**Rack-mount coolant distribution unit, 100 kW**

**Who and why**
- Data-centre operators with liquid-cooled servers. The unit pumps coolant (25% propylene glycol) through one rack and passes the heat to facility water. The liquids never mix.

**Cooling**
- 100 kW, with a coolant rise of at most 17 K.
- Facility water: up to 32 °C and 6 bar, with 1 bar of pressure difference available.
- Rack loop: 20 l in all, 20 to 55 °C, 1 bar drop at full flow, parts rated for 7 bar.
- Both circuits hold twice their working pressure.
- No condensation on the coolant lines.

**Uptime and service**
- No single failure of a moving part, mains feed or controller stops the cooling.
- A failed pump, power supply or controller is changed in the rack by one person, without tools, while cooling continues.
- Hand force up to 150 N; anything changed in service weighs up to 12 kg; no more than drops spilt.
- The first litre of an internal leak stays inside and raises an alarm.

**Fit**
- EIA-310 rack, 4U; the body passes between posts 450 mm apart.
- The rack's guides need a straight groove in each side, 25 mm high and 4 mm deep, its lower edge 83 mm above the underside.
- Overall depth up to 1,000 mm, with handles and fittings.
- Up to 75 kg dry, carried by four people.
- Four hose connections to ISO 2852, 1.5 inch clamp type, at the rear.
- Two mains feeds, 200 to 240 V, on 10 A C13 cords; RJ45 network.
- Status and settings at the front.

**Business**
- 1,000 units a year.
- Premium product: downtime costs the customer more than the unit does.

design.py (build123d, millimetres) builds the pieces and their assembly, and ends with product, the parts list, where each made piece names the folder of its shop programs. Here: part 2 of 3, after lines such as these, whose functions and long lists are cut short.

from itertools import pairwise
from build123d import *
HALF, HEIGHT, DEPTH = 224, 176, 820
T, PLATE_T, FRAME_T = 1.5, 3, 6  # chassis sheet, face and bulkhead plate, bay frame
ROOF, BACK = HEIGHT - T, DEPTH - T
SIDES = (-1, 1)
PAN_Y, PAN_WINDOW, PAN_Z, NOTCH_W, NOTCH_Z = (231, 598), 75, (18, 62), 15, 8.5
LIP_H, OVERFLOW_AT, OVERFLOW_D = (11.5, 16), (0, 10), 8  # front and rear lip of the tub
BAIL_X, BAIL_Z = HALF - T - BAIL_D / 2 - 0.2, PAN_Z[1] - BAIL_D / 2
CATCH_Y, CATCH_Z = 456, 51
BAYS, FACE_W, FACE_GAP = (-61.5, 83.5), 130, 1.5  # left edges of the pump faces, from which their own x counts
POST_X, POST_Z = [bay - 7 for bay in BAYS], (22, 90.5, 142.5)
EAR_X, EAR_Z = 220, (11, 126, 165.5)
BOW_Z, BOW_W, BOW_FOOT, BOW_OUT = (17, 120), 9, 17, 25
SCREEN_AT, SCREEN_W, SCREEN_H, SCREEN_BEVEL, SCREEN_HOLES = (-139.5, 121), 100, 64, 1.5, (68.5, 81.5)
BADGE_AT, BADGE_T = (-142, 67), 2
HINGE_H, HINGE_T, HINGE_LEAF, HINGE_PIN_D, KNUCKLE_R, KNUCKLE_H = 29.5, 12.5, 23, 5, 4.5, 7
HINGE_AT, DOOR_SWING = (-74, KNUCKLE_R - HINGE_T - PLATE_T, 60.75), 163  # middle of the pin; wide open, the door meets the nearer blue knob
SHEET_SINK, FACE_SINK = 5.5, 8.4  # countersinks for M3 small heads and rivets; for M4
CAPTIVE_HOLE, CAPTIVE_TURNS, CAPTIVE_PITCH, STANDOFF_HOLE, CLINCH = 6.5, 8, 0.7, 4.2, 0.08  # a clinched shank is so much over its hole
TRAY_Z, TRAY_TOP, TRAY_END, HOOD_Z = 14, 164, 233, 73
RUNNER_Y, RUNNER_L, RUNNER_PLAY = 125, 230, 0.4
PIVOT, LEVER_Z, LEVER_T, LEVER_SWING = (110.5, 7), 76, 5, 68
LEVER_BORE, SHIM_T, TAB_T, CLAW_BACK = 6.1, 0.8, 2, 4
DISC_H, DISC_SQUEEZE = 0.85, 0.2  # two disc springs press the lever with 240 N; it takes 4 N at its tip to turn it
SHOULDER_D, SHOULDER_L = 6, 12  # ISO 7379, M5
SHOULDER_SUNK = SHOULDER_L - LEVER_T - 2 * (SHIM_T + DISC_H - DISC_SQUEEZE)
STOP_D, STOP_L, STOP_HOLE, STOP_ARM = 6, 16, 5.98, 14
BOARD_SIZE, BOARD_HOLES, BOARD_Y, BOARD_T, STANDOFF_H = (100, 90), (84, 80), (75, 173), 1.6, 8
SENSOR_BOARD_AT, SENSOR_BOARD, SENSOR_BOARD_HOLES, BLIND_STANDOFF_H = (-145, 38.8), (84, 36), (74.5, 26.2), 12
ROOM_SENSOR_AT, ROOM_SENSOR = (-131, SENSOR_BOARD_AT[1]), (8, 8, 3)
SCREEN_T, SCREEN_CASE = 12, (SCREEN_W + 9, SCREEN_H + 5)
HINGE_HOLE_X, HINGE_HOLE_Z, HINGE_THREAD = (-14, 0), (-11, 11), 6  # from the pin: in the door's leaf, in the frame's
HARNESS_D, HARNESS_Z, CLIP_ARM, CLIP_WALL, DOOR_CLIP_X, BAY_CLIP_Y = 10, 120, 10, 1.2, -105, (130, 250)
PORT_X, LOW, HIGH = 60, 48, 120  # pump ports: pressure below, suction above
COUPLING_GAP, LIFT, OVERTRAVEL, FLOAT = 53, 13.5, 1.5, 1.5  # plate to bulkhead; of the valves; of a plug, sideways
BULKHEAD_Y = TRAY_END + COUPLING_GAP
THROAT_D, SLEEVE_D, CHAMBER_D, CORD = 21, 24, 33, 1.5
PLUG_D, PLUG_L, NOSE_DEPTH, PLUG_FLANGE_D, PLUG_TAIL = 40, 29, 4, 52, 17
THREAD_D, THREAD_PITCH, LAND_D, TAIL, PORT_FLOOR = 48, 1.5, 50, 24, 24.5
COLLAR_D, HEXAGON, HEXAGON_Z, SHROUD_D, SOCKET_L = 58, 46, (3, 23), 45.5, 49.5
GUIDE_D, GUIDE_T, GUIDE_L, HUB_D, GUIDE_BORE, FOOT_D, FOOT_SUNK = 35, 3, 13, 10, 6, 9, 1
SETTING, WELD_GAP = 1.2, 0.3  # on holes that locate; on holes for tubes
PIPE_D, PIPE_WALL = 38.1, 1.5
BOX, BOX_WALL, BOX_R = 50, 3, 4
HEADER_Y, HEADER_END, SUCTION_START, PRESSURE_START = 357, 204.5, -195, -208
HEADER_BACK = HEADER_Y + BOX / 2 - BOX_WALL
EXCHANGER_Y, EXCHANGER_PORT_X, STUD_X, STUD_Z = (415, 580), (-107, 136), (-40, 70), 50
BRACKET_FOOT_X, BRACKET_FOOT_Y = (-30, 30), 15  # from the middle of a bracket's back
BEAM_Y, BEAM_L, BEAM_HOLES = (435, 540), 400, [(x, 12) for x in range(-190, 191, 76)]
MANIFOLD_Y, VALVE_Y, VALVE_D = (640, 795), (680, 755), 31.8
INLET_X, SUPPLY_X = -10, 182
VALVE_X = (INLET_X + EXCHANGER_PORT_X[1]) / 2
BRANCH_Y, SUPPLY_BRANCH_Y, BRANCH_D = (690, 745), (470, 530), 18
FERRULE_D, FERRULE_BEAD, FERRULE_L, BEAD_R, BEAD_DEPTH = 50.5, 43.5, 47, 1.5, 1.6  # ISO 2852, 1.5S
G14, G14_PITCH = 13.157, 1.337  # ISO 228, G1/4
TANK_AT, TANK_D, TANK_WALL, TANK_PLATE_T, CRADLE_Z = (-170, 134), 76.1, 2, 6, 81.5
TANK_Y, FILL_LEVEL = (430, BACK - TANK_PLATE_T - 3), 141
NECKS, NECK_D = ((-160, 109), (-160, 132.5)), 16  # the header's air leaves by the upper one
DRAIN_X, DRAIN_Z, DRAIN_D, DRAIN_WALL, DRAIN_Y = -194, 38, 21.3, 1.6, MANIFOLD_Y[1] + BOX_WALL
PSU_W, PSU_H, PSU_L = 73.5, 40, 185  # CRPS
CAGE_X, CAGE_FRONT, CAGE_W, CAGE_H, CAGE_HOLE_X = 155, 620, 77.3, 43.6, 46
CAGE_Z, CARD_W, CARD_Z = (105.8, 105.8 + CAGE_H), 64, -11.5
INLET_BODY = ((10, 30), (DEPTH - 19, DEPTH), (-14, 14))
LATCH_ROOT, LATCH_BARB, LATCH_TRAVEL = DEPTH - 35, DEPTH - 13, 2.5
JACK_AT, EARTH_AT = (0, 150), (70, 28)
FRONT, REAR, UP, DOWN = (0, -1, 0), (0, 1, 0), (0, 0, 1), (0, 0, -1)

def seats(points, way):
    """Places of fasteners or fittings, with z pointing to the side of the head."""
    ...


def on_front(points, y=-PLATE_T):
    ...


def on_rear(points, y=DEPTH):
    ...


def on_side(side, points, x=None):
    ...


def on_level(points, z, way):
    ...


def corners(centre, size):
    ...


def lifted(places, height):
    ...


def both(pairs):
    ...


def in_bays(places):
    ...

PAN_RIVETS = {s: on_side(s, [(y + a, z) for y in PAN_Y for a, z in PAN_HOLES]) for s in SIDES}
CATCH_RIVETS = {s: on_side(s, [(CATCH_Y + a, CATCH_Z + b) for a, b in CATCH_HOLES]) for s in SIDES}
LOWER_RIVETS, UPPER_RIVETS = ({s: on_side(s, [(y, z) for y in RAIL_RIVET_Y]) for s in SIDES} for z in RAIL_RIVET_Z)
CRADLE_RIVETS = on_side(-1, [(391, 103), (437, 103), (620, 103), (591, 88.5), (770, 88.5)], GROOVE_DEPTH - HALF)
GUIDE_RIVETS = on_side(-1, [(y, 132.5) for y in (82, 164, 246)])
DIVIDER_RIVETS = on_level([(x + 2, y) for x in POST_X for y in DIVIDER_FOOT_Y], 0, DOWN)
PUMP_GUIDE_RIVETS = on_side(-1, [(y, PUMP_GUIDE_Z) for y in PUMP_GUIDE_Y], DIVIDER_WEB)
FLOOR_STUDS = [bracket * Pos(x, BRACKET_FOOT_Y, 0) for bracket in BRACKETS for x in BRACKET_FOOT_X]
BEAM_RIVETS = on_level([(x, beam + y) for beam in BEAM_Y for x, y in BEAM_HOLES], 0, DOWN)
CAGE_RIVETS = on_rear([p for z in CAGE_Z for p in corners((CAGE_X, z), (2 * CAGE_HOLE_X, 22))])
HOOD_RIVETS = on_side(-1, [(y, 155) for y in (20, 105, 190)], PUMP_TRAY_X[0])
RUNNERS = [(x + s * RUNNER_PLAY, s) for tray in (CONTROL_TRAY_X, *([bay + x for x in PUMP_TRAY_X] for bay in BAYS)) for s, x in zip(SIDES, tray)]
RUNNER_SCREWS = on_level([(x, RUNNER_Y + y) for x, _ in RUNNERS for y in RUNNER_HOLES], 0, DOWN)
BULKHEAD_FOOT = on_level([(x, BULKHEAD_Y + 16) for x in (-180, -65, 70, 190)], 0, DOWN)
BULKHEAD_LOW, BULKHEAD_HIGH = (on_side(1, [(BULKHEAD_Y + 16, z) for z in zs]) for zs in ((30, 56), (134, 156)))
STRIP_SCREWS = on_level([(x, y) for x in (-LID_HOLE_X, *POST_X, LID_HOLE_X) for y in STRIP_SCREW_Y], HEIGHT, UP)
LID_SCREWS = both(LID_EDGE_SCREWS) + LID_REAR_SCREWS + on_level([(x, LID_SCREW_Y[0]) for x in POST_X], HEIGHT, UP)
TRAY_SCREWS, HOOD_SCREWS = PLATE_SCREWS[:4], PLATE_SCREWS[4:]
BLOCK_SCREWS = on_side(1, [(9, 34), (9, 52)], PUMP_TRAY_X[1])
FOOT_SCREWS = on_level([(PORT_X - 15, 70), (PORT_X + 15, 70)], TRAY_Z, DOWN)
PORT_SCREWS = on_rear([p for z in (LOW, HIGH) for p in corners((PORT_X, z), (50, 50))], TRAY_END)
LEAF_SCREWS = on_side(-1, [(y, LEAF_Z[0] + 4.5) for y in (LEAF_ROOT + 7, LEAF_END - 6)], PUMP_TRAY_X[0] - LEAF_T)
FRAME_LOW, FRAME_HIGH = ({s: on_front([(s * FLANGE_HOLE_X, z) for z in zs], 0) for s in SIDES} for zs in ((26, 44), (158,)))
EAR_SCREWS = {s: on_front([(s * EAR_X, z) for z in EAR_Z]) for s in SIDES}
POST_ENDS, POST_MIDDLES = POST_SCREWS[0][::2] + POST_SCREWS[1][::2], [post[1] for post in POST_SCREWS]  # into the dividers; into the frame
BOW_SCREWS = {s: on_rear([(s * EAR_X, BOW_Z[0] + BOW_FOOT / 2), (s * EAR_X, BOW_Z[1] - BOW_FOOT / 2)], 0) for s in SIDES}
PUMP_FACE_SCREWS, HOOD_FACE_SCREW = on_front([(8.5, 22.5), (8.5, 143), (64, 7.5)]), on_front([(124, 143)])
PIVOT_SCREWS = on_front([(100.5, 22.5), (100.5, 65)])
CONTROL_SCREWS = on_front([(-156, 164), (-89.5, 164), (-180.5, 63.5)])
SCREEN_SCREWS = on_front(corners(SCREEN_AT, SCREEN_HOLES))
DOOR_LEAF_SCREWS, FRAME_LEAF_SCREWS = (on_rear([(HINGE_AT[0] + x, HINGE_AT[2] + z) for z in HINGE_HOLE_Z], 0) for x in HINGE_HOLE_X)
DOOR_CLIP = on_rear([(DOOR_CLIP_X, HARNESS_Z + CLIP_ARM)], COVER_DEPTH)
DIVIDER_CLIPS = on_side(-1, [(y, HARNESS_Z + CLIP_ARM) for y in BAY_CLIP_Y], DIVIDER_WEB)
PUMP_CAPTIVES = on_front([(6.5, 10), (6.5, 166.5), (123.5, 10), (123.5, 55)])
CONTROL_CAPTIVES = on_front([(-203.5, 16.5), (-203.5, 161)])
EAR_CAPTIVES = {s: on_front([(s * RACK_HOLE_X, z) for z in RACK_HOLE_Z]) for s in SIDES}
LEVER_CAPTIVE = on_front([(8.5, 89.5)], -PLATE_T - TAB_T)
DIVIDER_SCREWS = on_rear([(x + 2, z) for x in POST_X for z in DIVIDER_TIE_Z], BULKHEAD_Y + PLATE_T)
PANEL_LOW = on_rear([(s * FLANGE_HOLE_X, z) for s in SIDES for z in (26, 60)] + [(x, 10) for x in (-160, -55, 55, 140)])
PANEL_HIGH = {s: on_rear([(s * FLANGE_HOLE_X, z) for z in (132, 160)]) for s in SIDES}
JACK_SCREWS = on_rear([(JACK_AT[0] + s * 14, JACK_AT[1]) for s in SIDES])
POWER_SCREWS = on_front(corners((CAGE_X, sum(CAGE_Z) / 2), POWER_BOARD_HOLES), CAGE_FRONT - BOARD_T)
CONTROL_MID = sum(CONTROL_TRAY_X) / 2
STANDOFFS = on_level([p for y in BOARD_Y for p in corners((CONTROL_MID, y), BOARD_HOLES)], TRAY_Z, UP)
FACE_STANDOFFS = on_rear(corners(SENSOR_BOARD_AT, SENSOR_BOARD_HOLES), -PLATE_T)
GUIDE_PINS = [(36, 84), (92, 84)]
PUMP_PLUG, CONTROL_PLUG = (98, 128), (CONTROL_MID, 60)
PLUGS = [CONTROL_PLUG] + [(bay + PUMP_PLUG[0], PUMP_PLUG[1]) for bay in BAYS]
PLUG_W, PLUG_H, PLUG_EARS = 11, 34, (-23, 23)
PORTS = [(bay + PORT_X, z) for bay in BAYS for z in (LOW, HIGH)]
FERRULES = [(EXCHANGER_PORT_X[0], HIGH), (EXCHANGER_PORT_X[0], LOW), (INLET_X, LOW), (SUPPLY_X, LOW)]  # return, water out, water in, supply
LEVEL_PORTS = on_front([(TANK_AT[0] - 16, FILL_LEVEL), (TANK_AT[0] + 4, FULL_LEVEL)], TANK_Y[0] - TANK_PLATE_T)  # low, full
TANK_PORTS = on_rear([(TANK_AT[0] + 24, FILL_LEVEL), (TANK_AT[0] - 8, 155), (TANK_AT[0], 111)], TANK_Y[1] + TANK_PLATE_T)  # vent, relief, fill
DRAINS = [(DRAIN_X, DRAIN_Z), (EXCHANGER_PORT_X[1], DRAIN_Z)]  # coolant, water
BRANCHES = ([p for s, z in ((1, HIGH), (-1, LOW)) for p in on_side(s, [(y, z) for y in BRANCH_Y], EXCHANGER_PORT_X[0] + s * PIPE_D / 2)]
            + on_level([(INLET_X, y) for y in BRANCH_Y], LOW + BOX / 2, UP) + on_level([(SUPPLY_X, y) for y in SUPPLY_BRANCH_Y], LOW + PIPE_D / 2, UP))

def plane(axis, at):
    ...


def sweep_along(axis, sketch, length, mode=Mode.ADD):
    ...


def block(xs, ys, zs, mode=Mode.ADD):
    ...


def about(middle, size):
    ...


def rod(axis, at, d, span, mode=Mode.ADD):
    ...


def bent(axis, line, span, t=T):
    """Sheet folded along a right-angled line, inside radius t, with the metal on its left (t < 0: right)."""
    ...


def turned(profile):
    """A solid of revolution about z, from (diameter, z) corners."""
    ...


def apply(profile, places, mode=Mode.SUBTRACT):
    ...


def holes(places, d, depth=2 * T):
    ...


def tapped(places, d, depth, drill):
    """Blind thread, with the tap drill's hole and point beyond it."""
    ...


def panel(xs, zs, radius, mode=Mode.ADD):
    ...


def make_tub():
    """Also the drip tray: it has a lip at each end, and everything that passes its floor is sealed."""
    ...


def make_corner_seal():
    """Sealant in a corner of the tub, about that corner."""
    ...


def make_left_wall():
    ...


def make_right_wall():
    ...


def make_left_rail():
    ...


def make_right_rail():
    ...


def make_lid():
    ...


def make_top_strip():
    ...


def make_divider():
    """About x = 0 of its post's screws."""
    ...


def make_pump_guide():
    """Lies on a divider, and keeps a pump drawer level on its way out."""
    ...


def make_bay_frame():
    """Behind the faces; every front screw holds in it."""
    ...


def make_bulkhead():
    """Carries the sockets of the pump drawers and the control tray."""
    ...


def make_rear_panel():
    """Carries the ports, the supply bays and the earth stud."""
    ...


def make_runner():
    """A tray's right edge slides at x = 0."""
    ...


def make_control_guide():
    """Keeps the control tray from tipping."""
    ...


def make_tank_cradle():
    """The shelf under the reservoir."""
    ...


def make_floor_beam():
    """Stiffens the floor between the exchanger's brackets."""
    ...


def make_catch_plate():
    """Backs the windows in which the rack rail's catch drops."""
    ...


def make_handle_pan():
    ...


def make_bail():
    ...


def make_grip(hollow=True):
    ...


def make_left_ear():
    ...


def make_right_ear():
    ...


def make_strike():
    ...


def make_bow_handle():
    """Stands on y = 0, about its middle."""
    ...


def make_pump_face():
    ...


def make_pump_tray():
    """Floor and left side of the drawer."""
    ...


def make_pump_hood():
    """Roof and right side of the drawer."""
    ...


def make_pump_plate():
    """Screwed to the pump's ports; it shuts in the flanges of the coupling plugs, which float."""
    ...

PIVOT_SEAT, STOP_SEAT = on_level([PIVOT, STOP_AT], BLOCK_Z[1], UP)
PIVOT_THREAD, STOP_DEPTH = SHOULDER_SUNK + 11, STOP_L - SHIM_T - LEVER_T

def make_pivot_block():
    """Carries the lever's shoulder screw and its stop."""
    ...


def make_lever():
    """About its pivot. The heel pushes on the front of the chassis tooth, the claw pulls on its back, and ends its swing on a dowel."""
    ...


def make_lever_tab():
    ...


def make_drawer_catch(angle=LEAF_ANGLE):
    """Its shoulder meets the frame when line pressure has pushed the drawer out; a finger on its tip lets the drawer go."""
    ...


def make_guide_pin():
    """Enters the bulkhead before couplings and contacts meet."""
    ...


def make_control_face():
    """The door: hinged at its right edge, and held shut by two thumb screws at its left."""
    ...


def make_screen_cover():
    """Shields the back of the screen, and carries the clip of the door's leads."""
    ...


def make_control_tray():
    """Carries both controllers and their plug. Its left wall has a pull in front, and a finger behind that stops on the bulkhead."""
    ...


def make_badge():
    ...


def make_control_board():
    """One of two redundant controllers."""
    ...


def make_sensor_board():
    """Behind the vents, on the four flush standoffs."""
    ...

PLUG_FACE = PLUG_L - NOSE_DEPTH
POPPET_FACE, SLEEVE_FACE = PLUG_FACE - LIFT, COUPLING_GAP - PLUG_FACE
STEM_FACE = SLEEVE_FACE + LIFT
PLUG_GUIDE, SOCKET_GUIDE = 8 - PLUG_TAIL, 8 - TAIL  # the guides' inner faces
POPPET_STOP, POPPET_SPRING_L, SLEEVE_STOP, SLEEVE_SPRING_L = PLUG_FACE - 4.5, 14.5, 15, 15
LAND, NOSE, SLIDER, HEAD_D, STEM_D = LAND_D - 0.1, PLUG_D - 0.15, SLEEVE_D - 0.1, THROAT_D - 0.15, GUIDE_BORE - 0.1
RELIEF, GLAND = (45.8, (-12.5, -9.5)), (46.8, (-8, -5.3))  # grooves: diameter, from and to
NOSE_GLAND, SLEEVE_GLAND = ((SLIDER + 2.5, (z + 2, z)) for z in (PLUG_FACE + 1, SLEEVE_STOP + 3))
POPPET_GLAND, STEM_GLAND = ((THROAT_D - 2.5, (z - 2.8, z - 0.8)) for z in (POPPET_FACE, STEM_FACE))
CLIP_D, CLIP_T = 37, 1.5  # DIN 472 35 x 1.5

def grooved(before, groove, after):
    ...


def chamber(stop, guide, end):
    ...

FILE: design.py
PLUG_OUTSIDE = [(PLUG_FLANGE_D, -PLUG_TAIL), (PLUG_FLANGE_D, -PLATE_T), (NOSE, -PLATE_T), (NOSE, PLUG_L - 3), (NOSE - 3, PLUG_L)]
PLUG_MOUTH = [(SLEEVE_D + 0.2, PLUG_L), *grooved(SLEEVE_D + 0.2, NOSE_GLAND, SLEEVE_D + 0.2), (SLEEVE_D + 0.2, PLUG_FACE), (THROAT_D, PLUG_FACE)]
PLUG_CHAMBER = [(THROAT_D, POPPET_STOP + 1.3), (THROAT_D + 1.5, POPPET_STOP), *chamber(POPPET_STOP, PLUG_GUIDE, -PLUG_TAIL)]
SOCKET_TAIL = [(THREAD_D - 2, -TAIL), (THREAD_D, 1 - TAIL), *grooved(THREAD_D, RELIEF, LAND), *grooved(LAND, GLAND, LAND), (LAND, 0), (COLLAR_D, 0)]
SOCKET_OUTSIDE = [(COLLAR_D, HEXAGON_Z[0]), (53, HEXAGON_Z[0]), (53, HEXAGON_Z[1]), (SHROUD_D, HEXAGON_Z[1]), (SHROUD_D, SOCKET_L)]
SHROUD_FLOOR = COUPLING_GAP - PLUG_L - OVERTRAVEL
SOCKET_MOUTH = [(PLUG_D + 3.5, SOCKET_L), (PLUG_D, SOCKET_L - 3.5), (PLUG_D, SHROUD_FLOOR), (SLEEVE_D, SHROUD_FLOOR), *grooved(SLEEVE_D, SLEEVE_GLAND, SLEEVE_D), (SLEEVE_D, SLEEVE_STOP)]
SOCKET_CHAMBER, SHROUD_VENT = chamber(SLEEVE_STOP, SOCKET_GUIDE, -TAIL), on_side(1, [(0, SHROUD_FLOOR + 4)], SHROUD_D / 2)
POPPET_BACK, SLEEVE_BACK = PLUG_GUIDE + POPPET_SPRING_L, SOCKET_GUIDE + SLEEVE_SPRING_L
PILOT = 12.5, (PLUG_GUIDE - GUIDE_T + GUIDE_L + OVERTRAVEL, POPPET_BACK)  # in the spring; it ends the poppet's travel on the guide's hub
SHANK = STEM_D, (POPPET_FACE - 36, PILOT[1][0])
POPPET_SHOULDER = [(25, POPPET_BACK), (25, POPPET_STOP - LIFT), (HEAD_D, POPPET_STOP - LIFT)]
SLEEVE_OUTSIDE = [(SLIDER - 1, SLEEVE_FACE), (SLIDER, SLEEVE_FACE - 1), (SLIDER, SLEEVE_STOP - LIFT), (CHAMBER_D - 0.5, SLEEVE_STOP - LIFT), (CHAMBER_D - 0.5, SLEEVE_BACK)]
SLEEVE_ENTRY = [(THROAT_D + 2, SLEEVE_BACK), (THROAT_D, SLEEVE_BACK + 2)]
STEM_END, STEM_THREAD = SOCKET_GUIDE - FOOT_SUNK, 9.5
STEM_NECK = 6, (STEM_END + 15, STEM_FACE - 3.8)
GUIDE_HOLES, GUIDE_HOLE_D = PolarLocations(10.75, 5).locations, 10.5
PORT = [(LAND_D + 1.5, -PLATE_T), (LAND_D, -PLATE_T - 1.3), (LAND_D, -10.5), (THREAD_D, -10.5), (THREAD_D, 3 - PORT_FLOOR), (THREAD_D + 0.5, 3 - PORT_FLOOR),
        (THREAD_D + 0.5, -PORT_FLOOR), (36, -PORT_FLOOR)]
BOSS_TAIL_D, BOSS_END = 40, BULKHEAD_Y - HEADER_Y + BOX / 2 - BOX_WALL
PORT_BOSS = PORT + [(36, BOSS_END), (BOSS_TAIL_D - 0.1, BOSS_END), (BOSS_TAIL_D - 0.1, -35), (COLLAR_D, -26), (COLLAR_D, -PLATE_T)]


def make_coupling_plug():
    return turned(PLUG_OUTSIDE + PLUG_MOUTH + PLUG_CHAMBER)


def make_coupling_socket():
    with BuildPart() as socket:
        add(turned(SOCKET_TAIL + SOCKET_OUTSIDE + SOCKET_MOUTH + SOCKET_CHAMBER))
        with BuildSketch(plane("z", HEXAGON_Z[0])):  # for a tube spanner
            Circle(COLLAR_D / 2)
            RegularPolygon(HEXAGON / 2, 6, major_radius=False, mode=Mode.SUBTRACT)
        extrude(amount=HEXAGON_Z[1] - HEXAGON_Z[0], mode=Mode.SUBTRACT)
        holes(SHROUD_VENT, 3, 6)
    return socket.part


def make_poppet():
    tail = [(d, z) for d, span in (SHANK, PILOT) for z in span]
    return turned([(0, SHANK[1][0]), *tail, *POPPET_SHOULDER, *grooved(HEAD_D, POPPET_GLAND, HEAD_D), (HEAD_D, POPPET_FACE), (0, POPPET_FACE)])


def make_valve_sleeve():
    return turned([*SLEEVE_OUTSIDE, *SLEEVE_ENTRY, (THROAT_D, SLEEVE_FACE)])


def make_valve_stem():
    foot = FOOT_D - 0.1
    with BuildPart() as stem:
        add(turned([(0, STEM_END), (foot, STEM_END), *grooved(foot, STEM_NECK, HEAD_D), *grooved(HEAD_D, STEM_GLAND, HEAD_D), (HEAD_D, STEM_FACE), (0, STEM_FACE)]))
        tapped(on_level([(0, 0)], STEM_END, DOWN), 5, STEM_THREAD, 4.2)
    return stem.part

def make_poppet_guide():
    """Guides a plug's poppet in its hub; turned round, it carries a socket's stem."""
    with BuildPart() as guide:
        add(turned([(FOOT_D, 0), (GUIDE_D - 0.1, 0), (GUIDE_D - 0.1, GUIDE_T), (HUB_D, GUIDE_T), (HUB_D, GUIDE_L), (GUIDE_BORE, GUIDE_L), (GUIDE_BORE, FOOT_SUNK), (FOOT_D, FOOT_SUNK)]))
        holes(lifted(GUIDE_HOLES, GUIDE_T), GUIDE_HOLE_D, GUIDE_T)
    return guide.part


POPPET_COIL, SLEEVE_COIL = (15.5, 1.2), (32, 2)  # outside, wire


def make_poppet_spring():
    """The coil by its envelope, as fitted."""
    return tube(*POPPET_COIL, POPPET_SPRING_L)


def make_sleeve_spring():
    """The coil by its envelope, as fitted."""
    return tube(*SLEEVE_COIL, SLEEVE_SPRING_L)


def make_port_boss():
    return turned(PORT_BOSS)


# ---- Pipework
def tube(d, wall, length):
    return turned([(d - 2 * wall, 0), (d, 0), (d, length), (d - 2 * wall, length)])

def box_tube(axis, at, span):
    with BuildSketch(plane(axis, span[0])) as section, Locations(at):
        RectangleRounded(BOX, BOX, BOX_R)
        RectangleRounded(BOX - 2 * BOX_WALL, BOX - 2 * BOX_WALL, BOX_R - BOX_WALL, mode=Mode.SUBTRACT)
    sweep_along(axis, section, span[1] - span[0])


def header(start, z, outlets):
    with BuildPart() as gallery:
        box_tube("x", (HEADER_Y, z), (start, HEADER_END))
        holes(on_front([(bay + PORT_X, z) for bay in BAYS], HEADER_Y - BOX / 2), BOSS_TAIL_D, BOX_WALL)
        for at, d in outlets:
            holes(on_rear([at], HEADER_Y + BOX / 2), d + WELD_GAP, BOX_WALL)
    return gallery.part


SUCTION_OUTLETS = [((EXCHANGER_PORT_X[1], HIGH), PIPE_D), *[(at, NECK_D) for at in NECKS]]
PRESSURE_OUTLETS = [((SUPPLY_X, LOW), PIPE_D), (DRAINS[0], DRAIN_D)]


def make_suction_header():
    return header(SUCTION_START, HIGH, SUCTION_OUTLETS)


def make_pressure_header():
    return header(PRESSURE_START, LOW, PRESSURE_OUTLETS)


def manifold(x, side, branches):
    with BuildPart() as gallery:
        box_tube("y", (x, LOW), MANIFOLD_Y)
        holes(on_side(side, [(y, LOW) for y in VALVE_Y], x + side * BOX / 2), VALVE_D + WELD_GAP, BOX_WALL)
        if branches:
            holes(branches, BRANCH_D, BOX_WALL)
    return gallery.part


def make_inlet_manifold():
    return manifold(INLET_X, 1, BRANCHES[4:6])


def make_valve_manifold():
    return manifold(EXCHANGER_PORT_X[1], -1, [])


def make_end_cap():
    with BuildPart() as cap:
        with BuildSketch():
            RectangleRounded(BOX, BOX, BOX_R)
        extrude(amount=BOX_WALL)
    return cap.part


def make_port_cap():
    with BuildPart() as cap:
        add(make_end_cap())
        Hole((PIPE_D + WELD_GAP) / 2)
    return cap.part


def make_drain_cap():
    with BuildPart() as cap:
        add(make_end_cap())
        with Locations((0, LOW - DRAIN_Z)):
            Hole(BRANCH_D / 2)
    return cap.part


DRAIN_L = DRAIN_Y - HEADER_BACK


def make_drain_pipe():
    return tube(DRAIN_D, DRAIN_WALL, DRAIN_L)


def pipe(at, span, branches):
    with BuildPart() as length:
        with Locations(*on_rear([at], span[0])):
            add(tube(PIPE_D, PIPE_WALL, span[1] - span[0]))
        holes(branches, BRANCH_D, PIPE_D / 2)
    return length.part


def make_rear_pipe():
    return pipe((0, 0), MANIFOLD_Y, on_side(1, [(y, 0) for y in BRANCH_Y], PIPE_D / 2))


def make_supply_pipe():
    return pipe(FERRULES[3], (HEADER_BACK, MANIFOLD_Y[1]), BRANCHES[6:])


BRANCH_H = 12
SENSOR_BOSS = [(G14, -4.5), (BRANCH_D - 0.1, -4.5), (BRANCH_D - 0.1, 0), (22, 0), (22, BRANCH_H), (G14, BRANCH_H)]


def make_sensor_boss():
    return turned(SENSOR_BOSS)


PIPE_BORE = PIPE_D - 2 * PIPE_WALL
FERRULE = [(PIPE_BORE, 0), (PIPE_D, 0), (PIPE_D, 21.5), (FERRULE_D + 1, 21.5), (FERRULE_D + 1, 27), (PIPE_D, 27), (PIPE_D, FERRULE_L - 5.1),
           (FERRULE_D, FERRULE_L - 2.85), (FERRULE_D, FERRULE_L), (PIPE_BORE, FERRULE_L)]


def make_ferrule():
    """Its collar lies free in the rear panel, and meets it if a hose is pulled aside."""
    with BuildPart() as ferrule:
        add(turned(FERRULE))
        with Locations((0, 0, FERRULE_L + BEAD_R - BEAD_DEPTH)):
            Torus(FERRULE_BEAD / 2, BEAD_R, mode=Mode.SUBTRACT)  # for the gasket's bead
    return ferrule.part


def make_tank_shell():
    return tube(TANK_D, TANK_WALL, TANK_Y[1] - TANK_Y[0])


NECK_L = TANK_Y[0] - HEADER_BACK


def make_tank_neck():
    return tube(NECK_D, PIPE_WALL, NECK_L)


def tank_plate(y):
    with BuildSketch(plane("y", y)) as outline:
        panel(about(TANK_AT[0], 78), (CRADLE_Z, TANK_AT[1] + 39), 3)
    sweep_along("y", outline, TANK_PLATE_T)


def make_tank_front():
    with BuildPart() as plate:
        tank_plate(TANK_Y[0] - TANK_PLATE_T)
        holes(LEVEL_PORTS, G14, TANK_PLATE_T)
        holes(on_rear(NECKS, TANK_Y[0]), NECK_D + WELD_GAP, TANK_PLATE_T)
    return plate.part


def make_tank_rear():
    with BuildPart() as plate:
        tank_plate(TANK_Y[1])
        holes(TANK_PORTS, G14, TANK_PLATE_T)
    return plate.part


STUD_PITCH = STUD_X[1] - STUD_X[0]


def make_exchanger_bracket():
    """Its back lies on y = 0. Only the bulkhead places the welded pipework; the slots take up the rest."""
    with BuildPart() as bracket:
        bent("x", [(0, STUD_Z + 12), (0, T), (BRACKET_FOOT_Y + 11, T)], about(0, STUD_PITCH + 30))
        for x in about(0, STUD_PITCH):
            block(about(x, 7), (0, T), about(STUD_Z, 10), Mode.SUBTRACT)
        for x in BRACKET_FOOT_X:
            block(about(x, 8), about(BRACKET_FOOT_Y, 12), (T, 2 * T), Mode.SUBTRACT)
    return bracket.part


# ---- Bought units, by their outsides and their passages; but for the screen
def make_exchanger():
    """70 brazed plates; the channels of each side are drawn as one."""
    (left, right), (front, back) = EXCHANGER_PORT_X, EXCHANGER_Y
    with BuildPart() as pack:
        with BuildSketch(plane("y", front)) as outline:
            panel((left - 23, right + 23), (LOW - 23.5, HIGH + 23.5), 23)
        sweep_along("y", outline, back - front)
        for x, z, end in ((left, HIGH, MANIFOLD_Y[0]), (left, LOW, MANIFOLD_Y[0]), (right, LOW, MANIFOLD_Y[0]), (right, HIGH, HEADER_BACK)):
            rod("y", (x, z), PIPE_D, sorted((front + 8, end)))
            rod("y", (x, z), PIPE_BORE, (min(front + 8, end), max(back - 8, end)), Mode.SUBTRACT)
        for z in (LOW, HIGH):  # each channel opens into both of its ports
            block((left, right), (front + 8, back - 8), about(z, 24), Mode.SUBTRACT)
        for x in STUD_X:
            for span in ((front - 10, front), (back, back + 10)):
                rod("y", (x, STUD_Z), 6, span)
    return pack.part


PUMP_FACE_Y, CHECK_Y, CHECK_LIFT = TRAY_END - PLATE_T, 172, 7
RECESS_D, RECESS = PLUG_FLANGE_D + 2 * FLOAT, PLUG_TAIL + 0.1  # for a plug's flange, which slides on a ring in the floor
PUMP_PORT = [(0, -PLATE_T), (RECESS_D, -PLATE_T), (RECESS_D, -RECESS), (48, -RECESS), (48, -RECESS - 1.6), (43, -RECESS - 1.6), (43, -RECESS), (36, -RECESS),
             (36, 145 - TRAY_END), (0, 145 - TRAY_END)]


def make_pump():
    """Canned pump with both ports facing back; its housing only, without rotor and impeller."""
    with BuildPart() as pump:
        rod("y", (PORT_X, HIGH), 76, (30, 138))
        rod("y", (PORT_X, HIGH), 80, (138, 176))
        block(about(PORT_X, 44), (138, 176), (LOW, HIGH))
        block(about(PORT_X, 44), (60, 80), (TRAY_Z + T, HIGH))
        for z in (LOW, HIGH):
            rod("y", (PORT_X, z), 60, (138, PUMP_FACE_Y))
            block(about(PORT_X, 62), (PUMP_FACE_Y - 22, PUMP_FACE_Y), about(z, 62))
        rod("y", (PORT_X, HIGH), 66, (145, 167), Mode.SUBTRACT)
        block(about(PORT_X, 32), (145, 169), (LOW, HIGH), Mode.SUBTRACT)
        apply(PUMP_PORT, on_rear([(PORT_X, LOW), (PORT_X, HIGH)], TRAY_END))
        rod("y", (PORT_X, LOW), 40, (CHECK_Y, TRAY_END - RECESS), Mode.SUBTRACT)
        tapped(FOOT_SCREWS, 3, 10, 2.5)
        tapped(PORT_SCREWS, 4, 14, 3.3)
    return pump.part


def make_check_cage():
    """Shut in between the pump's shoulder and the coupling plug."""
    length = TRAY_END - RECESS - CHECK_Y
    with BuildPart() as cage:
        add(turned([(27, 0), (40, 0), (40, length), (38, length), (38, 4), (27, 4)]))
        block((-19.5, 19.5), (-3, 3), (19, 22))
        rod("z", (0, 0), 4.2, (19, 22), Mode.SUBTRACT)
    return cage.part


def make_check_disc():
    return turned([(0, 4), (29, 4), (29, 6), (6, 7), (6, 19 - CHECK_LIFT), (4, 19 - CHECK_LIFT), (4, 21), (0, 21)])


VALVE_L = EXCHANGER_PORT_X[1] - INLET_X - BOX + 2 * BOX_WALL


def make_valve_body():
    """Its middle swings out from between the bolted ends, while these are welded and when its seats are worn."""
    with BuildPart() as body:
        rod("x", (0, 0), VALVE_D, about(0, VALVE_L))
        rod("x", (0, 0), 48, about(0, 42))
        rod("z", (0, 0), 30, (0, 36))
        for s in SIDES:
            block((s * 21, s * 28), about(0, 52), about(0, 52))
        for bolt in corners((0, 0), (41, 41)):
            rod("x", bolt, 6, about(0, 56))
            for span in ((-32, -28), (28, 32)):
                rod("x", bolt, 10, span)
        rod("x", (0, 0), 25, about(0, VALVE_L), Mode.SUBTRACT)
        Sphere(20.1, mode=Mode.SUBTRACT)
        rod("z", (0, 0), 10.1, (0, 36), Mode.SUBTRACT)
    return body.part


def make_valve_ball():
    """Its V-shaped port is drawn round."""
    with BuildPart() as ball:
        Sphere(20)
        rod("z", (0, 0), 10, (0, 37))
        block(about(0, 7), about(0, 7), (37, 46))  # the square that the actuator's sleeve turns
        rod("x", (0, 0), 25, (-20, 20), Mode.SUBTRACT)
    return ball.part


def make_valve_actuator():
    with BuildPart() as actuator:
        with BuildSketch(Plane.XY.offset(36)):
            RectangleRounded(66, 58, 8)
        extrude(amount=56)
        rod("z", (0, 0), 38, (27, 36))  # swivel nut
        rod("z", (0, 0), 30, (27, 36), Mode.SUBTRACT)
        rod("z", (0, 0), 10.1, (36, 47), Mode.SUBTRACT)
    return actuator.part


def fitting(body, probe):
    """G1/4 stud with a hexagon and its own sealing ring; body and probe are (diameter, length)."""
    with BuildPart() as unit:
        with BuildSketch():
            RegularPolygon(9.5, 6, major_radius=False)
        extrude(amount=6)
        rod("z", (0, 0), G14, (-9, 0))
        rod("z", (0, 0), body[0], (6, 6 + body[1]))
        rod("z", (0, 0), probe[0], (-9 - probe[1], -9))
    return unit.part


def make_temperature_sensor():
    return fitting((12, 14), (4, 16))


def make_flow_sensor():
    return fitting((19, 22), (8, 20))


def make_pressure_sensor():
    return fitting((18, 26), (6, 1))


def make_level_sensor():
    return fitting((12, 10), (9, 8))


def make_air_vent():
    return fitting((17, 18), (8, 1))


def make_relief_valve():
    with BuildPart() as relief:
        add(fitting((16, 30), (8, 1)))
        rod("z", (0, 0), G14, (36, 46))  # R1/4, for the drain tube
    return relief.part


def make_fill_coupling():
    return fitting((11, 24), (8, 1))


def make_overflow_nipple():
    return turned([(5, -6), (OVERFLOW_D, -6), (OVERFLOW_D, 0), (13, 0), (13, 6), (8, 6), (8, 14), (9, 14), (7.5, 20), (5, 20)])


def make_supply():
    """CRPS outline, with its card edge and fan."""
    w = PSU_W / 2
    with BuildPart() as supply:
        block((-w, w), (DEPTH - PSU_L, DEPTH), about(0, PSU_H))
        fillet(supply.edges().filter_by(Axis.Y), 1.5)
        block(about(0, CARD_W), (DEPTH - PSU_L - 7, DEPTH - PSU_L), about(CARD_Z, 1.6))
        block((w - 1 - LATCH_TRAVEL, w), (LATCH_ROOT, DEPTH), about(0, 10), Mode.SUBTRACT)
        rod("y", (-16, 0), 36, (DEPTH - 2, DEPTH), Mode.SUBTRACT)
        block(*INLET_BODY, Mode.SUBTRACT)
    return supply.part


def make_supply_inlet():
    """IEC 60320 C14; the earth pin is the longest."""
    x, floor = sum(INLET_BODY[0]) / 2, DEPTH - 17
    with BuildPart() as inlet:
        block(*INLET_BODY)
        block(about(x, 16.3), (floor, DEPTH), about(0, 24.25), Mode.SUBTRACT)
        for across, z, length in ((-2, -7, 12), (-2, 7, 12), (2, 0, 15)):
            block(about(x + across, 4), (floor, floor + length), about(z, 2))
    return inlet.part


def make_supply_handle():
    with BuildPart() as handle:
        block((3, 7), (DEPTH, DEPTH + 24), about(0, 34))
        fillet(handle.edges().filter_by(Axis.X).group_by(Axis.Y)[-1], 5)
        block((3, 7), (DEPTH, DEPTH + 20), about(0, 26), Mode.SUBTRACT)
    return handle.part


def make_supply_latch():
    w = PSU_W / 2
    with BuildPart() as latch:
        with BuildSketch():
            Polygon((w - 1, LATCH_ROOT), (w, LATCH_ROOT), (w, LATCH_BARB - 6), (w + 1.6, LATCH_BARB), (w, LATCH_BARB), (w, DEPTH + 16), (w - 1, DEPTH + 16), align=None)
        extrude(amount=5, both=True)
    return latch.part


def make_supply_socket():
    with BuildPart() as socket:
        block(about(0, CARD_W + 7), (CAGE_FRONT, CAGE_FRONT + 14), about(CARD_Z, 9))
        block(about(0, CARD_W + 0.6), (CAGE_FRONT + 6, CAGE_FRONT + 14), about(CARD_Z, 1.7), Mode.SUBTRACT)
        chamfer(socket.faces().sort_by(Axis.Y)[-1].inner_wires()[0].edges(), 1.5)
    return socket.part


def connector(length):
    """Stands on a panel at z = 0, with its wire end through the window."""
    block(about(0, PLUG_W), about(0, PLUG_H), (-12, length))
    block(about(0, PLUG_W), about(0, 54), (0, PLATE_T))
    holes(on_level([(0, ear) for ear in PLUG_EARS], PLATE_T, UP), 3.3)


def make_drawer_plug():
    with BuildPart() as plug:
        connector(20)
        block(about(0, 7), about(0, 30), (20, 30))
        chamfer(plug.edges().group_by(Axis.Z)[-1], 1.5)
    return plug.part


def make_drawer_receptacle():
    with BuildPart() as receptacle:
        connector(COUPLING_GAP - 21)
        block(about(0, 7.2), about(0, 30.2), (COUPLING_GAP - 31, COUPLING_GAP), Mode.SUBTRACT)
        chamfer(receptacle.faces().sort_by(Axis.Z)[-1].inner_wires()[0].edges(), 1.2)
    return receptacle.part


def make_network_jack():
    """RJ45 feed-through; stands on the panel's inner face, z = 0."""
    with BuildPart() as jack:
        block((-8, 8), (-7, 7), (-28, T))
        block((-18, 18), (-7, 7), (-5, 0))
        block(about(0, 11.9), (-2.4, 4.4), (-14, T), Mode.SUBTRACT)
        block(about(0, 6.3), (-4, 0), (-14, T), Mode.SUBTRACT)
        block(about(0, 4.06), (-5.5, 0), (-14, T), Mode.SUBTRACT)
        holes(on_level([(-14, 0), (14, 0)], 0, UP), 3, 5)
    return jack.part


PICTURE = (SCREEN_W - 1, SCREEN_H - 9)


def make_screen():
    x, z = SCREEN_AT
    with BuildPart() as screen:
        block(about(x, SCREEN_CASE[0]), (0, SCREEN_T), about(z, SCREEN_CASE[1]))
        for lugs in about(x, SCREEN_HOLES[0]):
            block(about(lugs, 10), (0, SCREEN_T), about(z, SCREEN_HOLES[1] + 10))
        block(about(x, PICTURE[0]), (0, 1), about(z, PICTURE[1]), Mode.SUBTRACT)
        holes(SCREEN_SCREWS, 4, PLATE_T + SCREEN_T)
    return screen.part


def make_screen_glass():
    with BuildPart() as glass:
        block(about(SCREEN_AT[0], PICTURE[0]), (0, 1), about(SCREEN_AT[1], PICTURE[1]))
    return glass.part


def make_room_sensor():
    with BuildPart() as sensor:
        Box(*ROOM_SENSOR, align=(Align.CENTER, Align.CENTER, Align.MIN))
    return sensor.part


# ---- Stock block hinge of the door, about the middle of its pin; both leaves are screwed on from behind
HINGE_BACK, HINGE_GAP = HINGE_T - KNUCKLE_R, 0.5
HINGE_HOLES = [on_rear([(x, z) for z in HINGE_HOLE_Z], HINGE_BACK) for x in HINGE_HOLE_X]


def make_door_leaf():
    edge, middle = -KNUCKLE_R - HINGE_GAP, about(0, HINGE_H - 2 * KNUCKLE_H - 0.3)
    with BuildPart() as leaf:
        block((-HINGE_LEAF, edge), (-KNUCKLE_R, HINGE_BACK), about(0, HINGE_H))
        fillet(leaf.edges().filter_by(Axis.Z).group_by(Axis.X)[0].sort_by(Axis.Y)[0], 4)
        block((edge, 0), (-KNUCKLE_R, KNUCKLE_R), middle)
        rod("z", (0, 0), 2 * KNUCKLE_R, middle)
        rod("z", (0, 0), HINGE_PIN_D + 0.06, middle, Mode.SUBTRACT)
        holes(HINGE_HOLES[0], 3, HINGE_THREAD)
    return leaf.part


def make_frame_leaf():
    with BuildPart() as leaf:
        block((-KNUCKLE_R, KNUCKLE_R), (0, HINGE_BACK), about(0, HINGE_H))
        rod("z", (0, 0), 2 * KNUCKLE_R, about(0, HINGE_H))
        block((-KNUCKLE_R, KNUCKLE_R), (-KNUCKLE_R, KNUCKLE_R + HINGE_GAP), about(0, HINGE_H - 2 * KNUCKLE_H), Mode.SUBTRACT)
        rod("z", (0, 0), HINGE_PIN_D - 0.04, about(0, HINGE_H), Mode.SUBTRACT)
        holes(HINGE_HOLES[1], 3, HINGE_THREAD)
    return leaf.part


# ---- Standard parts: a screw's origin is its seat, the shank points to -z
def recessed(profile, top, size):
    with BuildPart() as screw:
        add(turned(profile))
        with Locations((0, 0, top)):
            for angle in (0, 90):
                Box(size, size / 5, size * 0.6, rotation=(0, 0, angle), mode=Mode.SUBTRACT)
    return screw.part


def flat_screw(d, length):
    head, sink = {3: (5, SHEET_SINK), 4: (7.5, FACE_SINK)}[d]
    return recessed([(0, 0), (head, 0), (head, (head - sink) / 2), (d, (d - sink) / 2), (d, -length), (0, -length)], 0, d)


def pan_screw(d, length):
    head, top = (8, 3.1) if d == 4 else (5.5, 2.4)
    return recessed([(0, top), (0.6 * head, top), (head, 1.1), (head, 0), (d, 0), (d, -length), (0, -length)], top, 3)


def make_rivet():
    return turned([(0, -0.8), (1.8, -0.8), (1.8, 0), (5.5, 0), (3.2, -1.15), (3.2, -2 * T), (4.6, -2 * T), (4.6, -4.5), (3.2, -6), (0, -6)])


def retainer(d):
    """Its lip holds the screw by the neck."""
    shank = CAPTIVE_HOLE + d - 4 + CLINCH
    return turned([(d + 0.2, -TAB_T), (shank, -TAB_T), (shank, 0), (10, 0), (10, 6), (d - 0.8, 6), (d - 0.8, 5), (d + 0.2, 5)])

def make_blind_standoff():
    return turned([(0, 0), (STANDOFF_HOLE + CLINCH, 0), (STANDOFF_HOLE + CLINCH, BLIND_STANDOFF_H), (3, BLIND_STANDOFF_H), (3, 4), (0, 4)])


def captive_screw(d, height, length):
    return recessed([(0, height), (8.5, height), (8.5, height - 0.5), (9.5, height - 0.5), (9.5, height), (12, height), (13, height - 0.5), (13, 2),
                     (10.2, 2), (10.2, 6), (d - 1, 6), (d - 1, -2), (d, -2), (d, -length), (0, -length)], height, 5)


def make_lever_screw():
    with BuildPart() as screw:
        add(captive_screw(4, 19, 8))
        with BuildSketch(plane("z", 7)), PolarLocations(6.9, 18):  # flutes of the knob
            Circle(0.8)
        extrude(amount=12, mode=Mode.SUBTRACT)
    return screw.part


def ring(bore, cord):
    return Torus((bore + cord) / 2, cord / 2)


def make_circlip():
    """Sprung into its groove."""
    with BuildPart() as clip:
        with BuildSketch():
            Circle(CLIP_D / 2)
            with Locations((0, -0.7)):
                Circle(15.8, mode=Mode.SUBTRACT)
            with Locations((0, -15.3)):
                Rectangle(16, 4.4)
            Circle(CLIP_D / 2, mode=Mode.INTERSECT)
            Rectangle(6.8, CLIP_D, align=(Align.CENTER, Align.MAX), mode=Mode.SUBTRACT)
            with Locations((-5.7, -14.8), (5.7, -14.8)):
                Circle(1.25, mode=Mode.SUBTRACT)
        extrude(amount=CLIP_T)
    return clip.part


CLIP_LOOP = Pos(0, CLIP_ARM, HARNESS_D / 2 + CLIP_WALL)

def make_cable_clip():
    """Stands on z = 0, about its screw; the leads run along x."""
    loop = tuple(CLIP_LOOP.position)[1:]
    with BuildPart() as clip:
        block((-4, 4), (-4, CLIP_ARM), (0, T))
        rod("x", loop, HARNESS_D + 2 * CLIP_WALL - 0.2, (-4, 4))
        rod("x", loop, HARNESS_D, (-4, 4), Mode.SUBTRACT)
        holes([Pos(0, 0, T)], 3.3)
    return clip.part


def make_disc_spring():
    """Unloaded; its outer edge stands on z = 0."""
    return turned([(12.5, 0), (12.5, 0.5), (6.2, DISC_H), (6.2, DISC_H - 0.5)])


def socket_screw(profile, top, key):
    with BuildPart() as screw:
        add(turned(profile))
        with BuildSketch(Plane.XY.offset(top)):
            RegularPolygon(key / 2, 6, major_radius=False)
        extrude(amount=-2.5, mode=Mode.SUBTRACT)
    return screw.part


def make_pivot_screw():
    top = SHOULDER_L + 4.5
    return socket_screw([(0, -9.5), (5, -9.5), (5, 0), (SHOULDER_D, 0), (SHOULDER_D, SHOULDER_L), (10, SHOULDER_L), (10, top), (0, top)], top, 3)


def cap_screw(length):
    return socket_screw([(0, -length), (5, -length), (5, 0), (8.5, 0), (8.5, 5), (0, 5)], 5, 4)


def make_stud_nut():
    with BuildPart() as nut:
        with BuildSketch():
            RegularPolygon(5, 6, major_radius=False)
        extrude(amount=6)
        add(turned([(0, 0), (14.2, 0), (14.2, 1.1), (10, 2), (0, 2)]))
        Hole(3)
    return nut.part


def pin(d, length):
    return turned([(0, 0), (d, 0), (d, length), (0, length)])


def each_bay(name, places):
    return {f"{name} {n}": [Pos(bay, 0, 0) * p for p in places] for n, bay in enumerate(BAYS, 1)}


def plug_screws(at, y, way):
    return seats([(at[0], y + way[1] * PLATE_T, at[1] + ear) for ear in PLUG_EARS], way)


POSTS = [Pos(x, 0, 0) for x in POST_X]
BAY_CLIPS = [POSTS[0] * p for p in DIVIDER_CLIPS]
# Each kind of fastener, by what it holds
FASTENERS = {
    "Rivet": {"pans": both(PAN_RIVETS) + both(CATCH_RIVETS), "beams": BEAM_RIVETS, "rails": both(LOWER_RIVETS), "walls": both(UPPER_RIVETS), "cradle": CRADLE_RIVETS,
              "guide": GUIDE_RIVETS, "pump guides": [post * p for post in POSTS for p in PUMP_GUIDE_RIVETS], "dividers": DIVIDER_RIVETS, "cages": CAGE_RIVETS, **each_bay("hood", HOOD_RIVETS)},
    "Sheet screw": {"bulkhead": BULKHEAD_FOOT + BULKHEAD_LOW, "walls": BULKHEAD_HIGH, "lid": STRIP_SCREWS + LID_SCREWS,
                    **each_bay("pump", TRAY_SCREWS), **each_bay("hood", HOOD_SCREWS)},
    "Long sheet screw": {"runners": RUNNER_SCREWS, **each_bay("pump", FOOT_SCREWS), **each_bay("block", BLOCK_SCREWS),
                         "door leaf": DOOR_LEAF_SCREWS, "frame leaf": FRAME_LEAF_SCREWS},
    "Face screw": {"ears": both(EAR_SCREWS) + POST_MIDDLES, "screen cover": CONTROL_SCREWS, **each_bay("face", PUMP_FACE_SCREWS), **each_bay("hood", HOOD_FACE_SCREW)},
    "Long face screw": {"ears": POST_ENDS, "left bow": BOW_SCREWS[-1], "right bow": BOW_SCREWS[1], "screen": SCREEN_SCREWS,
                        **each_bay("face", PIVOT_SCREWS)},
    "Frame screw": {"frame": both(FRAME_LOW) + both(FRAME_HIGH)},
    "Pan screw": {"ties": DIVIDER_SCREWS, "receptacles": [p for at in PLUGS for p in plug_screws(at, BULKHEAD_Y, FRONT)], "power": POWER_SCREWS,
                  "jack": JACK_SCREWS, "rear": PANEL_LOW + both(PANEL_HIGH), "control plug": plug_screws(CONTROL_PLUG, TRAY_END, REAR),
                  "boards": lifted(STANDOFFS, STANDOFF_H + BOARD_T), "sensor board": lifted(FACE_STANDOFFS, BLIND_STANDOFF_H + BOARD_T),
                  **each_bay("plate", plug_screws(PUMP_PLUG, TRAY_END, REAR)), **each_bay("catch", LEAF_SCREWS),
                  "door clip": lifted(DOOR_CLIP, T), "bay clips": lifted(BAY_CLIPS, T)},
    "Port screw": each_bay("ports", PORT_SCREWS),
    "Pin screw": each_bay("plate", on_front(GUIDE_PINS, PUMP_FACE_Y)),
    "Stud nut": {"brackets": on_front([(x, STUD_Z) for x in STUD_X], EXCHANGER_Y[0] - T) + on_rear([(x, STUD_Z) for x in STUD_X], EXCHANGER_Y[1] + T),
                 "exchanger": lifted(FLOOR_STUDS, 2 * T), "earth": on_rear([EARTH_AT])},
}
PLACES = {piece: [p for group in groups.values() for p in group] for piece, groups in FASTENERS.items()}
HANDLES = [Location(Plane((s * (HALF - T), y, 0), x_dir=(0, -s, 0), z_dir=(-s, 0, 0))) for s in SIDES for y in PAN_Y]
BAILS = [p * Pos(0, BAIL_Z, HALF - T - BAIL_X) for p in HANDLES]
CAPTIVES = CONTROL_CAPTIVES + in_bays(PUMP_CAPTIVES)
NOSES, SOCKETS, OVER = on_rear(PORTS, TRAY_END), on_front(PORTS, BULKHEAD_Y), Rot(180, 0, 0)
DISCS = [PIVOT_SEAT * Pos(0, 0, 2 * SHIM_T + LEVER_T + DISC_H - DISC_SQUEEZE) * turn for turn in (OVER, Pos())]  # rim to rim
CORNERS = [Pos(s * HALF, y, 0) * Rot(0, 0, 90 * n) for n, (s, y) in enumerate(((-1, FRAME_T), (1, FRAME_T), (1, BACK), (-1, BACK)))]
DRAWERS = [Pos(bay, 0, 0) for bay in BAYS]
VALVES = [Pos(VALVE_X, y, LOW) for y in VALVE_Y]
CHECKS = in_bays(on_rear([(PORT_X, LOW)], CHECK_Y))
PROBES = lifted(BRANCHES, BRANCH_H)
HINGE, SENSOR_BOARD_Y = Pos(*HINGE_AT), BLIND_STANDOFF_H - PLATE_T
END_CAPS = (on_side(-1, [(HEADER_Y, HIGH)], SUCTION_START) + on_side(1, [(HEADER_Y, HIGH)], HEADER_END) + on_side(-1, [(HEADER_Y, LOW)], PRESSURE_START)
            + on_side(1, [(HEADER_Y, LOW)], HEADER_END) + on_front([(INLET_X, LOW)], MANIFOLD_Y[0]))
PORT_CAPS = on_rear([(INLET_X, LOW)], MANIFOLD_Y[1]) + on_front([(EXCHANGER_PORT_X[1], LOW)], MANIFOLD_Y[0])


def in_groove(places, groove):
    return lifted(places, sum(groove[1]) / 2)


def put(piece, places):
    return [place * piece for place in places]


if __name__ == "__main__":
    assembly = Compound(children=[
        make_tub(),  # Tub-1
        make_left_rail(),  # Left rail-1
        make_right_rail(),  # Right rail-1
        make_left_wall(),  # Left wall-1
        make_right_wall(),  # Right wall-1
        make_lid(),  # Lid-1
        make_top_strip(),  # Top strip-1
        make_bay_frame(),  # Bay frame-1
        make_bulkhead(),  # Bulkhead-1
        make_rear_panel(),  # Rear panel-1
        make_control_guide(),  # Control guide-1
        make_tank_cradle(),  # Tank cradle-1
        *put(make_floor_beam(), [Pos(0, y, 0) for y in BEAM_Y]),  # Floor beam
        *put(make_corner_seal(), CORNERS),  # Corner seal
        *put(make_overflow_nipple(), on_rear([OVERFLOW_AT], BACK)),  # Overflow nipple
        *put(make_divider(), POSTS),  # Divider
        *put(make_pump_guide(), POSTS),  # Pump guide
        *put(make_runner(), [Pos(x, RUNNER_Y, 0) * Rot(0, 0, 90 - 90 * s) for x, s in RUNNERS]),  # Runner
        *put(make_catch_plate(), [Pos(s * (HALF - T), CATCH_Y, CATCH_Z) * Rot(0, 90 + 90 * s, 0) for s in SIDES]),  # Catch plate
        *put(make_handle_pan(), HANDLES),  # Handle pan
        *put(make_bail(), BAILS),  # Bail
        *put(make_grip(), BAILS),  # Grip
        make_left_ear(),  # Left ear-1
        make_right_ear(),  # Right ear-1
        make_strike(),  # Strike-1
        *put(make_bow_handle(), [Pos(s * EAR_X, -PLATE_T, sum(BOW_Z) / 2) for s in SIDES]),  # Bow handle
        *put(retainer(5), both(EAR_CAPTIVES)),  # Ear retainer
        *put(captive_screw(5, 15, 12), both(EAR_CAPTIVES)),  # Ear screw
        *put(make_pump_face(), DRAWERS),  # Pump face
        *put(make_pump_tray(), DRAWERS),  # Pump tray
        *put(make_pump_hood(), DRAWERS),  # Pump hood
        *put(make_pump_plate(), DRAWERS),  # Pump plate
        *put(make_drawer_catch(), DRAWERS),  # Drawer catch
        *put(make_pivot_block(), DRAWERS),  # Pivot block
        *put(make_pump(), DRAWERS),  # Pump
        *put(make_check_cage(), CHECKS),  # Check valve
        *put(make_check_disc(), CHECKS),  # Check disc
        *put(make_guide_pin(), in_bays(on_rear(GUIDE_PINS, TRAY_END))),  # Guide pin
        *put(make_lever(), in_bays([Pos(*PIVOT, LEVER_Z)])),  # Lever
        *put(make_lever_tab(), DRAWERS),  # Lever tab
        *put(tube(10, 1.9, SHIM_T), in_bays([PIVOT_SEAT, *lifted([PIVOT_SEAT], SHIM_T + LEVER_T)])),  # Lever washer
        *put(make_disc_spring(), in_bays(DISCS)),  # Disc spring
        *put(make_pivot_screw(), in_bays(lifted([PIVOT_SEAT], -SHOULDER_SUNK))),  # Pivot screw
        *put(pin(STOP_D, STOP_L), in_bays(lifted([STOP_SEAT], -STOP_DEPTH))),  # Lever stop
        *put(retainer(4), CAPTIVES),  # Retainer
        *put(retainer(4), in_bays(LEVER_CAPTIVE)),  # Lever retainer
        *put(captive_screw(4, 11, 8), CAPTIVES),  # Captive screw
        *put(make_lever_screw(), in_bays(LEVER_CAPTIVE)),  # Lever screw
        make_control_face(),  # Control face-1
        make_control_tray(),  # Control tray-1
        make_screen(),  # Touchscreen-1
        make_screen_glass(),  # Screen glass-1
        Pos(BADGE_AT[0], -PLATE_T, BADGE_AT[1]) * make_badge(),  # Badge-1
        make_screen_cover(),  # Screen cover-1
        HINGE * make_door_leaf(),  # Hinge door leaf-1
        HINGE * make_frame_leaf(),  # Hinge frame leaf-1
        HINGE * Pos(0, 0, -HINGE_H / 2) * pin(HINGE_PIN_D, HINGE_H),  # Hinge pin-1
        *put(make_room_sensor(), on_front([ROOM_SENSOR_AT], SENSOR_BOARD_Y)),  # Room sensor
        *put(make_cable_clip(), DOOR_CLIP + BAY_CLIPS),  # Cable clip
        *put(tube(STANDOFF_HOLE, 0.6, STANDOFF_H), STANDOFFS),  # Standoff
        *put(make_blind_standoff(), FACE_STANDOFFS),  # Blind standoff
        *put(make_control_board(), [Pos(CONTROL_MID, y, TRAY_Z + STANDOFF_H) for y in BOARD_Y]),  # Control board

        *put(make_sensor_board(), on_rear([SENSOR_BOARD_AT], SENSOR_BOARD_Y)),  # Sensor board
        *put(make_drawer_plug(), on_rear(PLUGS, TRAY_END)),  # Drawer plug
        *put(make_drawer_receptacle(), on_front(PLUGS, BULKHEAD_Y)),  # Drawer receptacle
        *put(make_coupling_plug(), NOSES),  # Coupling plug
        *put(make_poppet(), NOSES),  # Poppet
        *put(make_poppet_spring(), lifted(NOSES, PLUG_GUIDE)),  # Poppet spring
        *put(make_coupling_socket(), SOCKETS),  # Coupling socket
        *put(make_valve_sleeve(), SOCKETS),  # Valve sleeve
        *put(make_sleeve_spring(), lifted(SOCKETS, SOCKET_GUIDE)),  # Sleeve spring
        *put(make_valve_stem(), SOCKETS),  # Valve stem
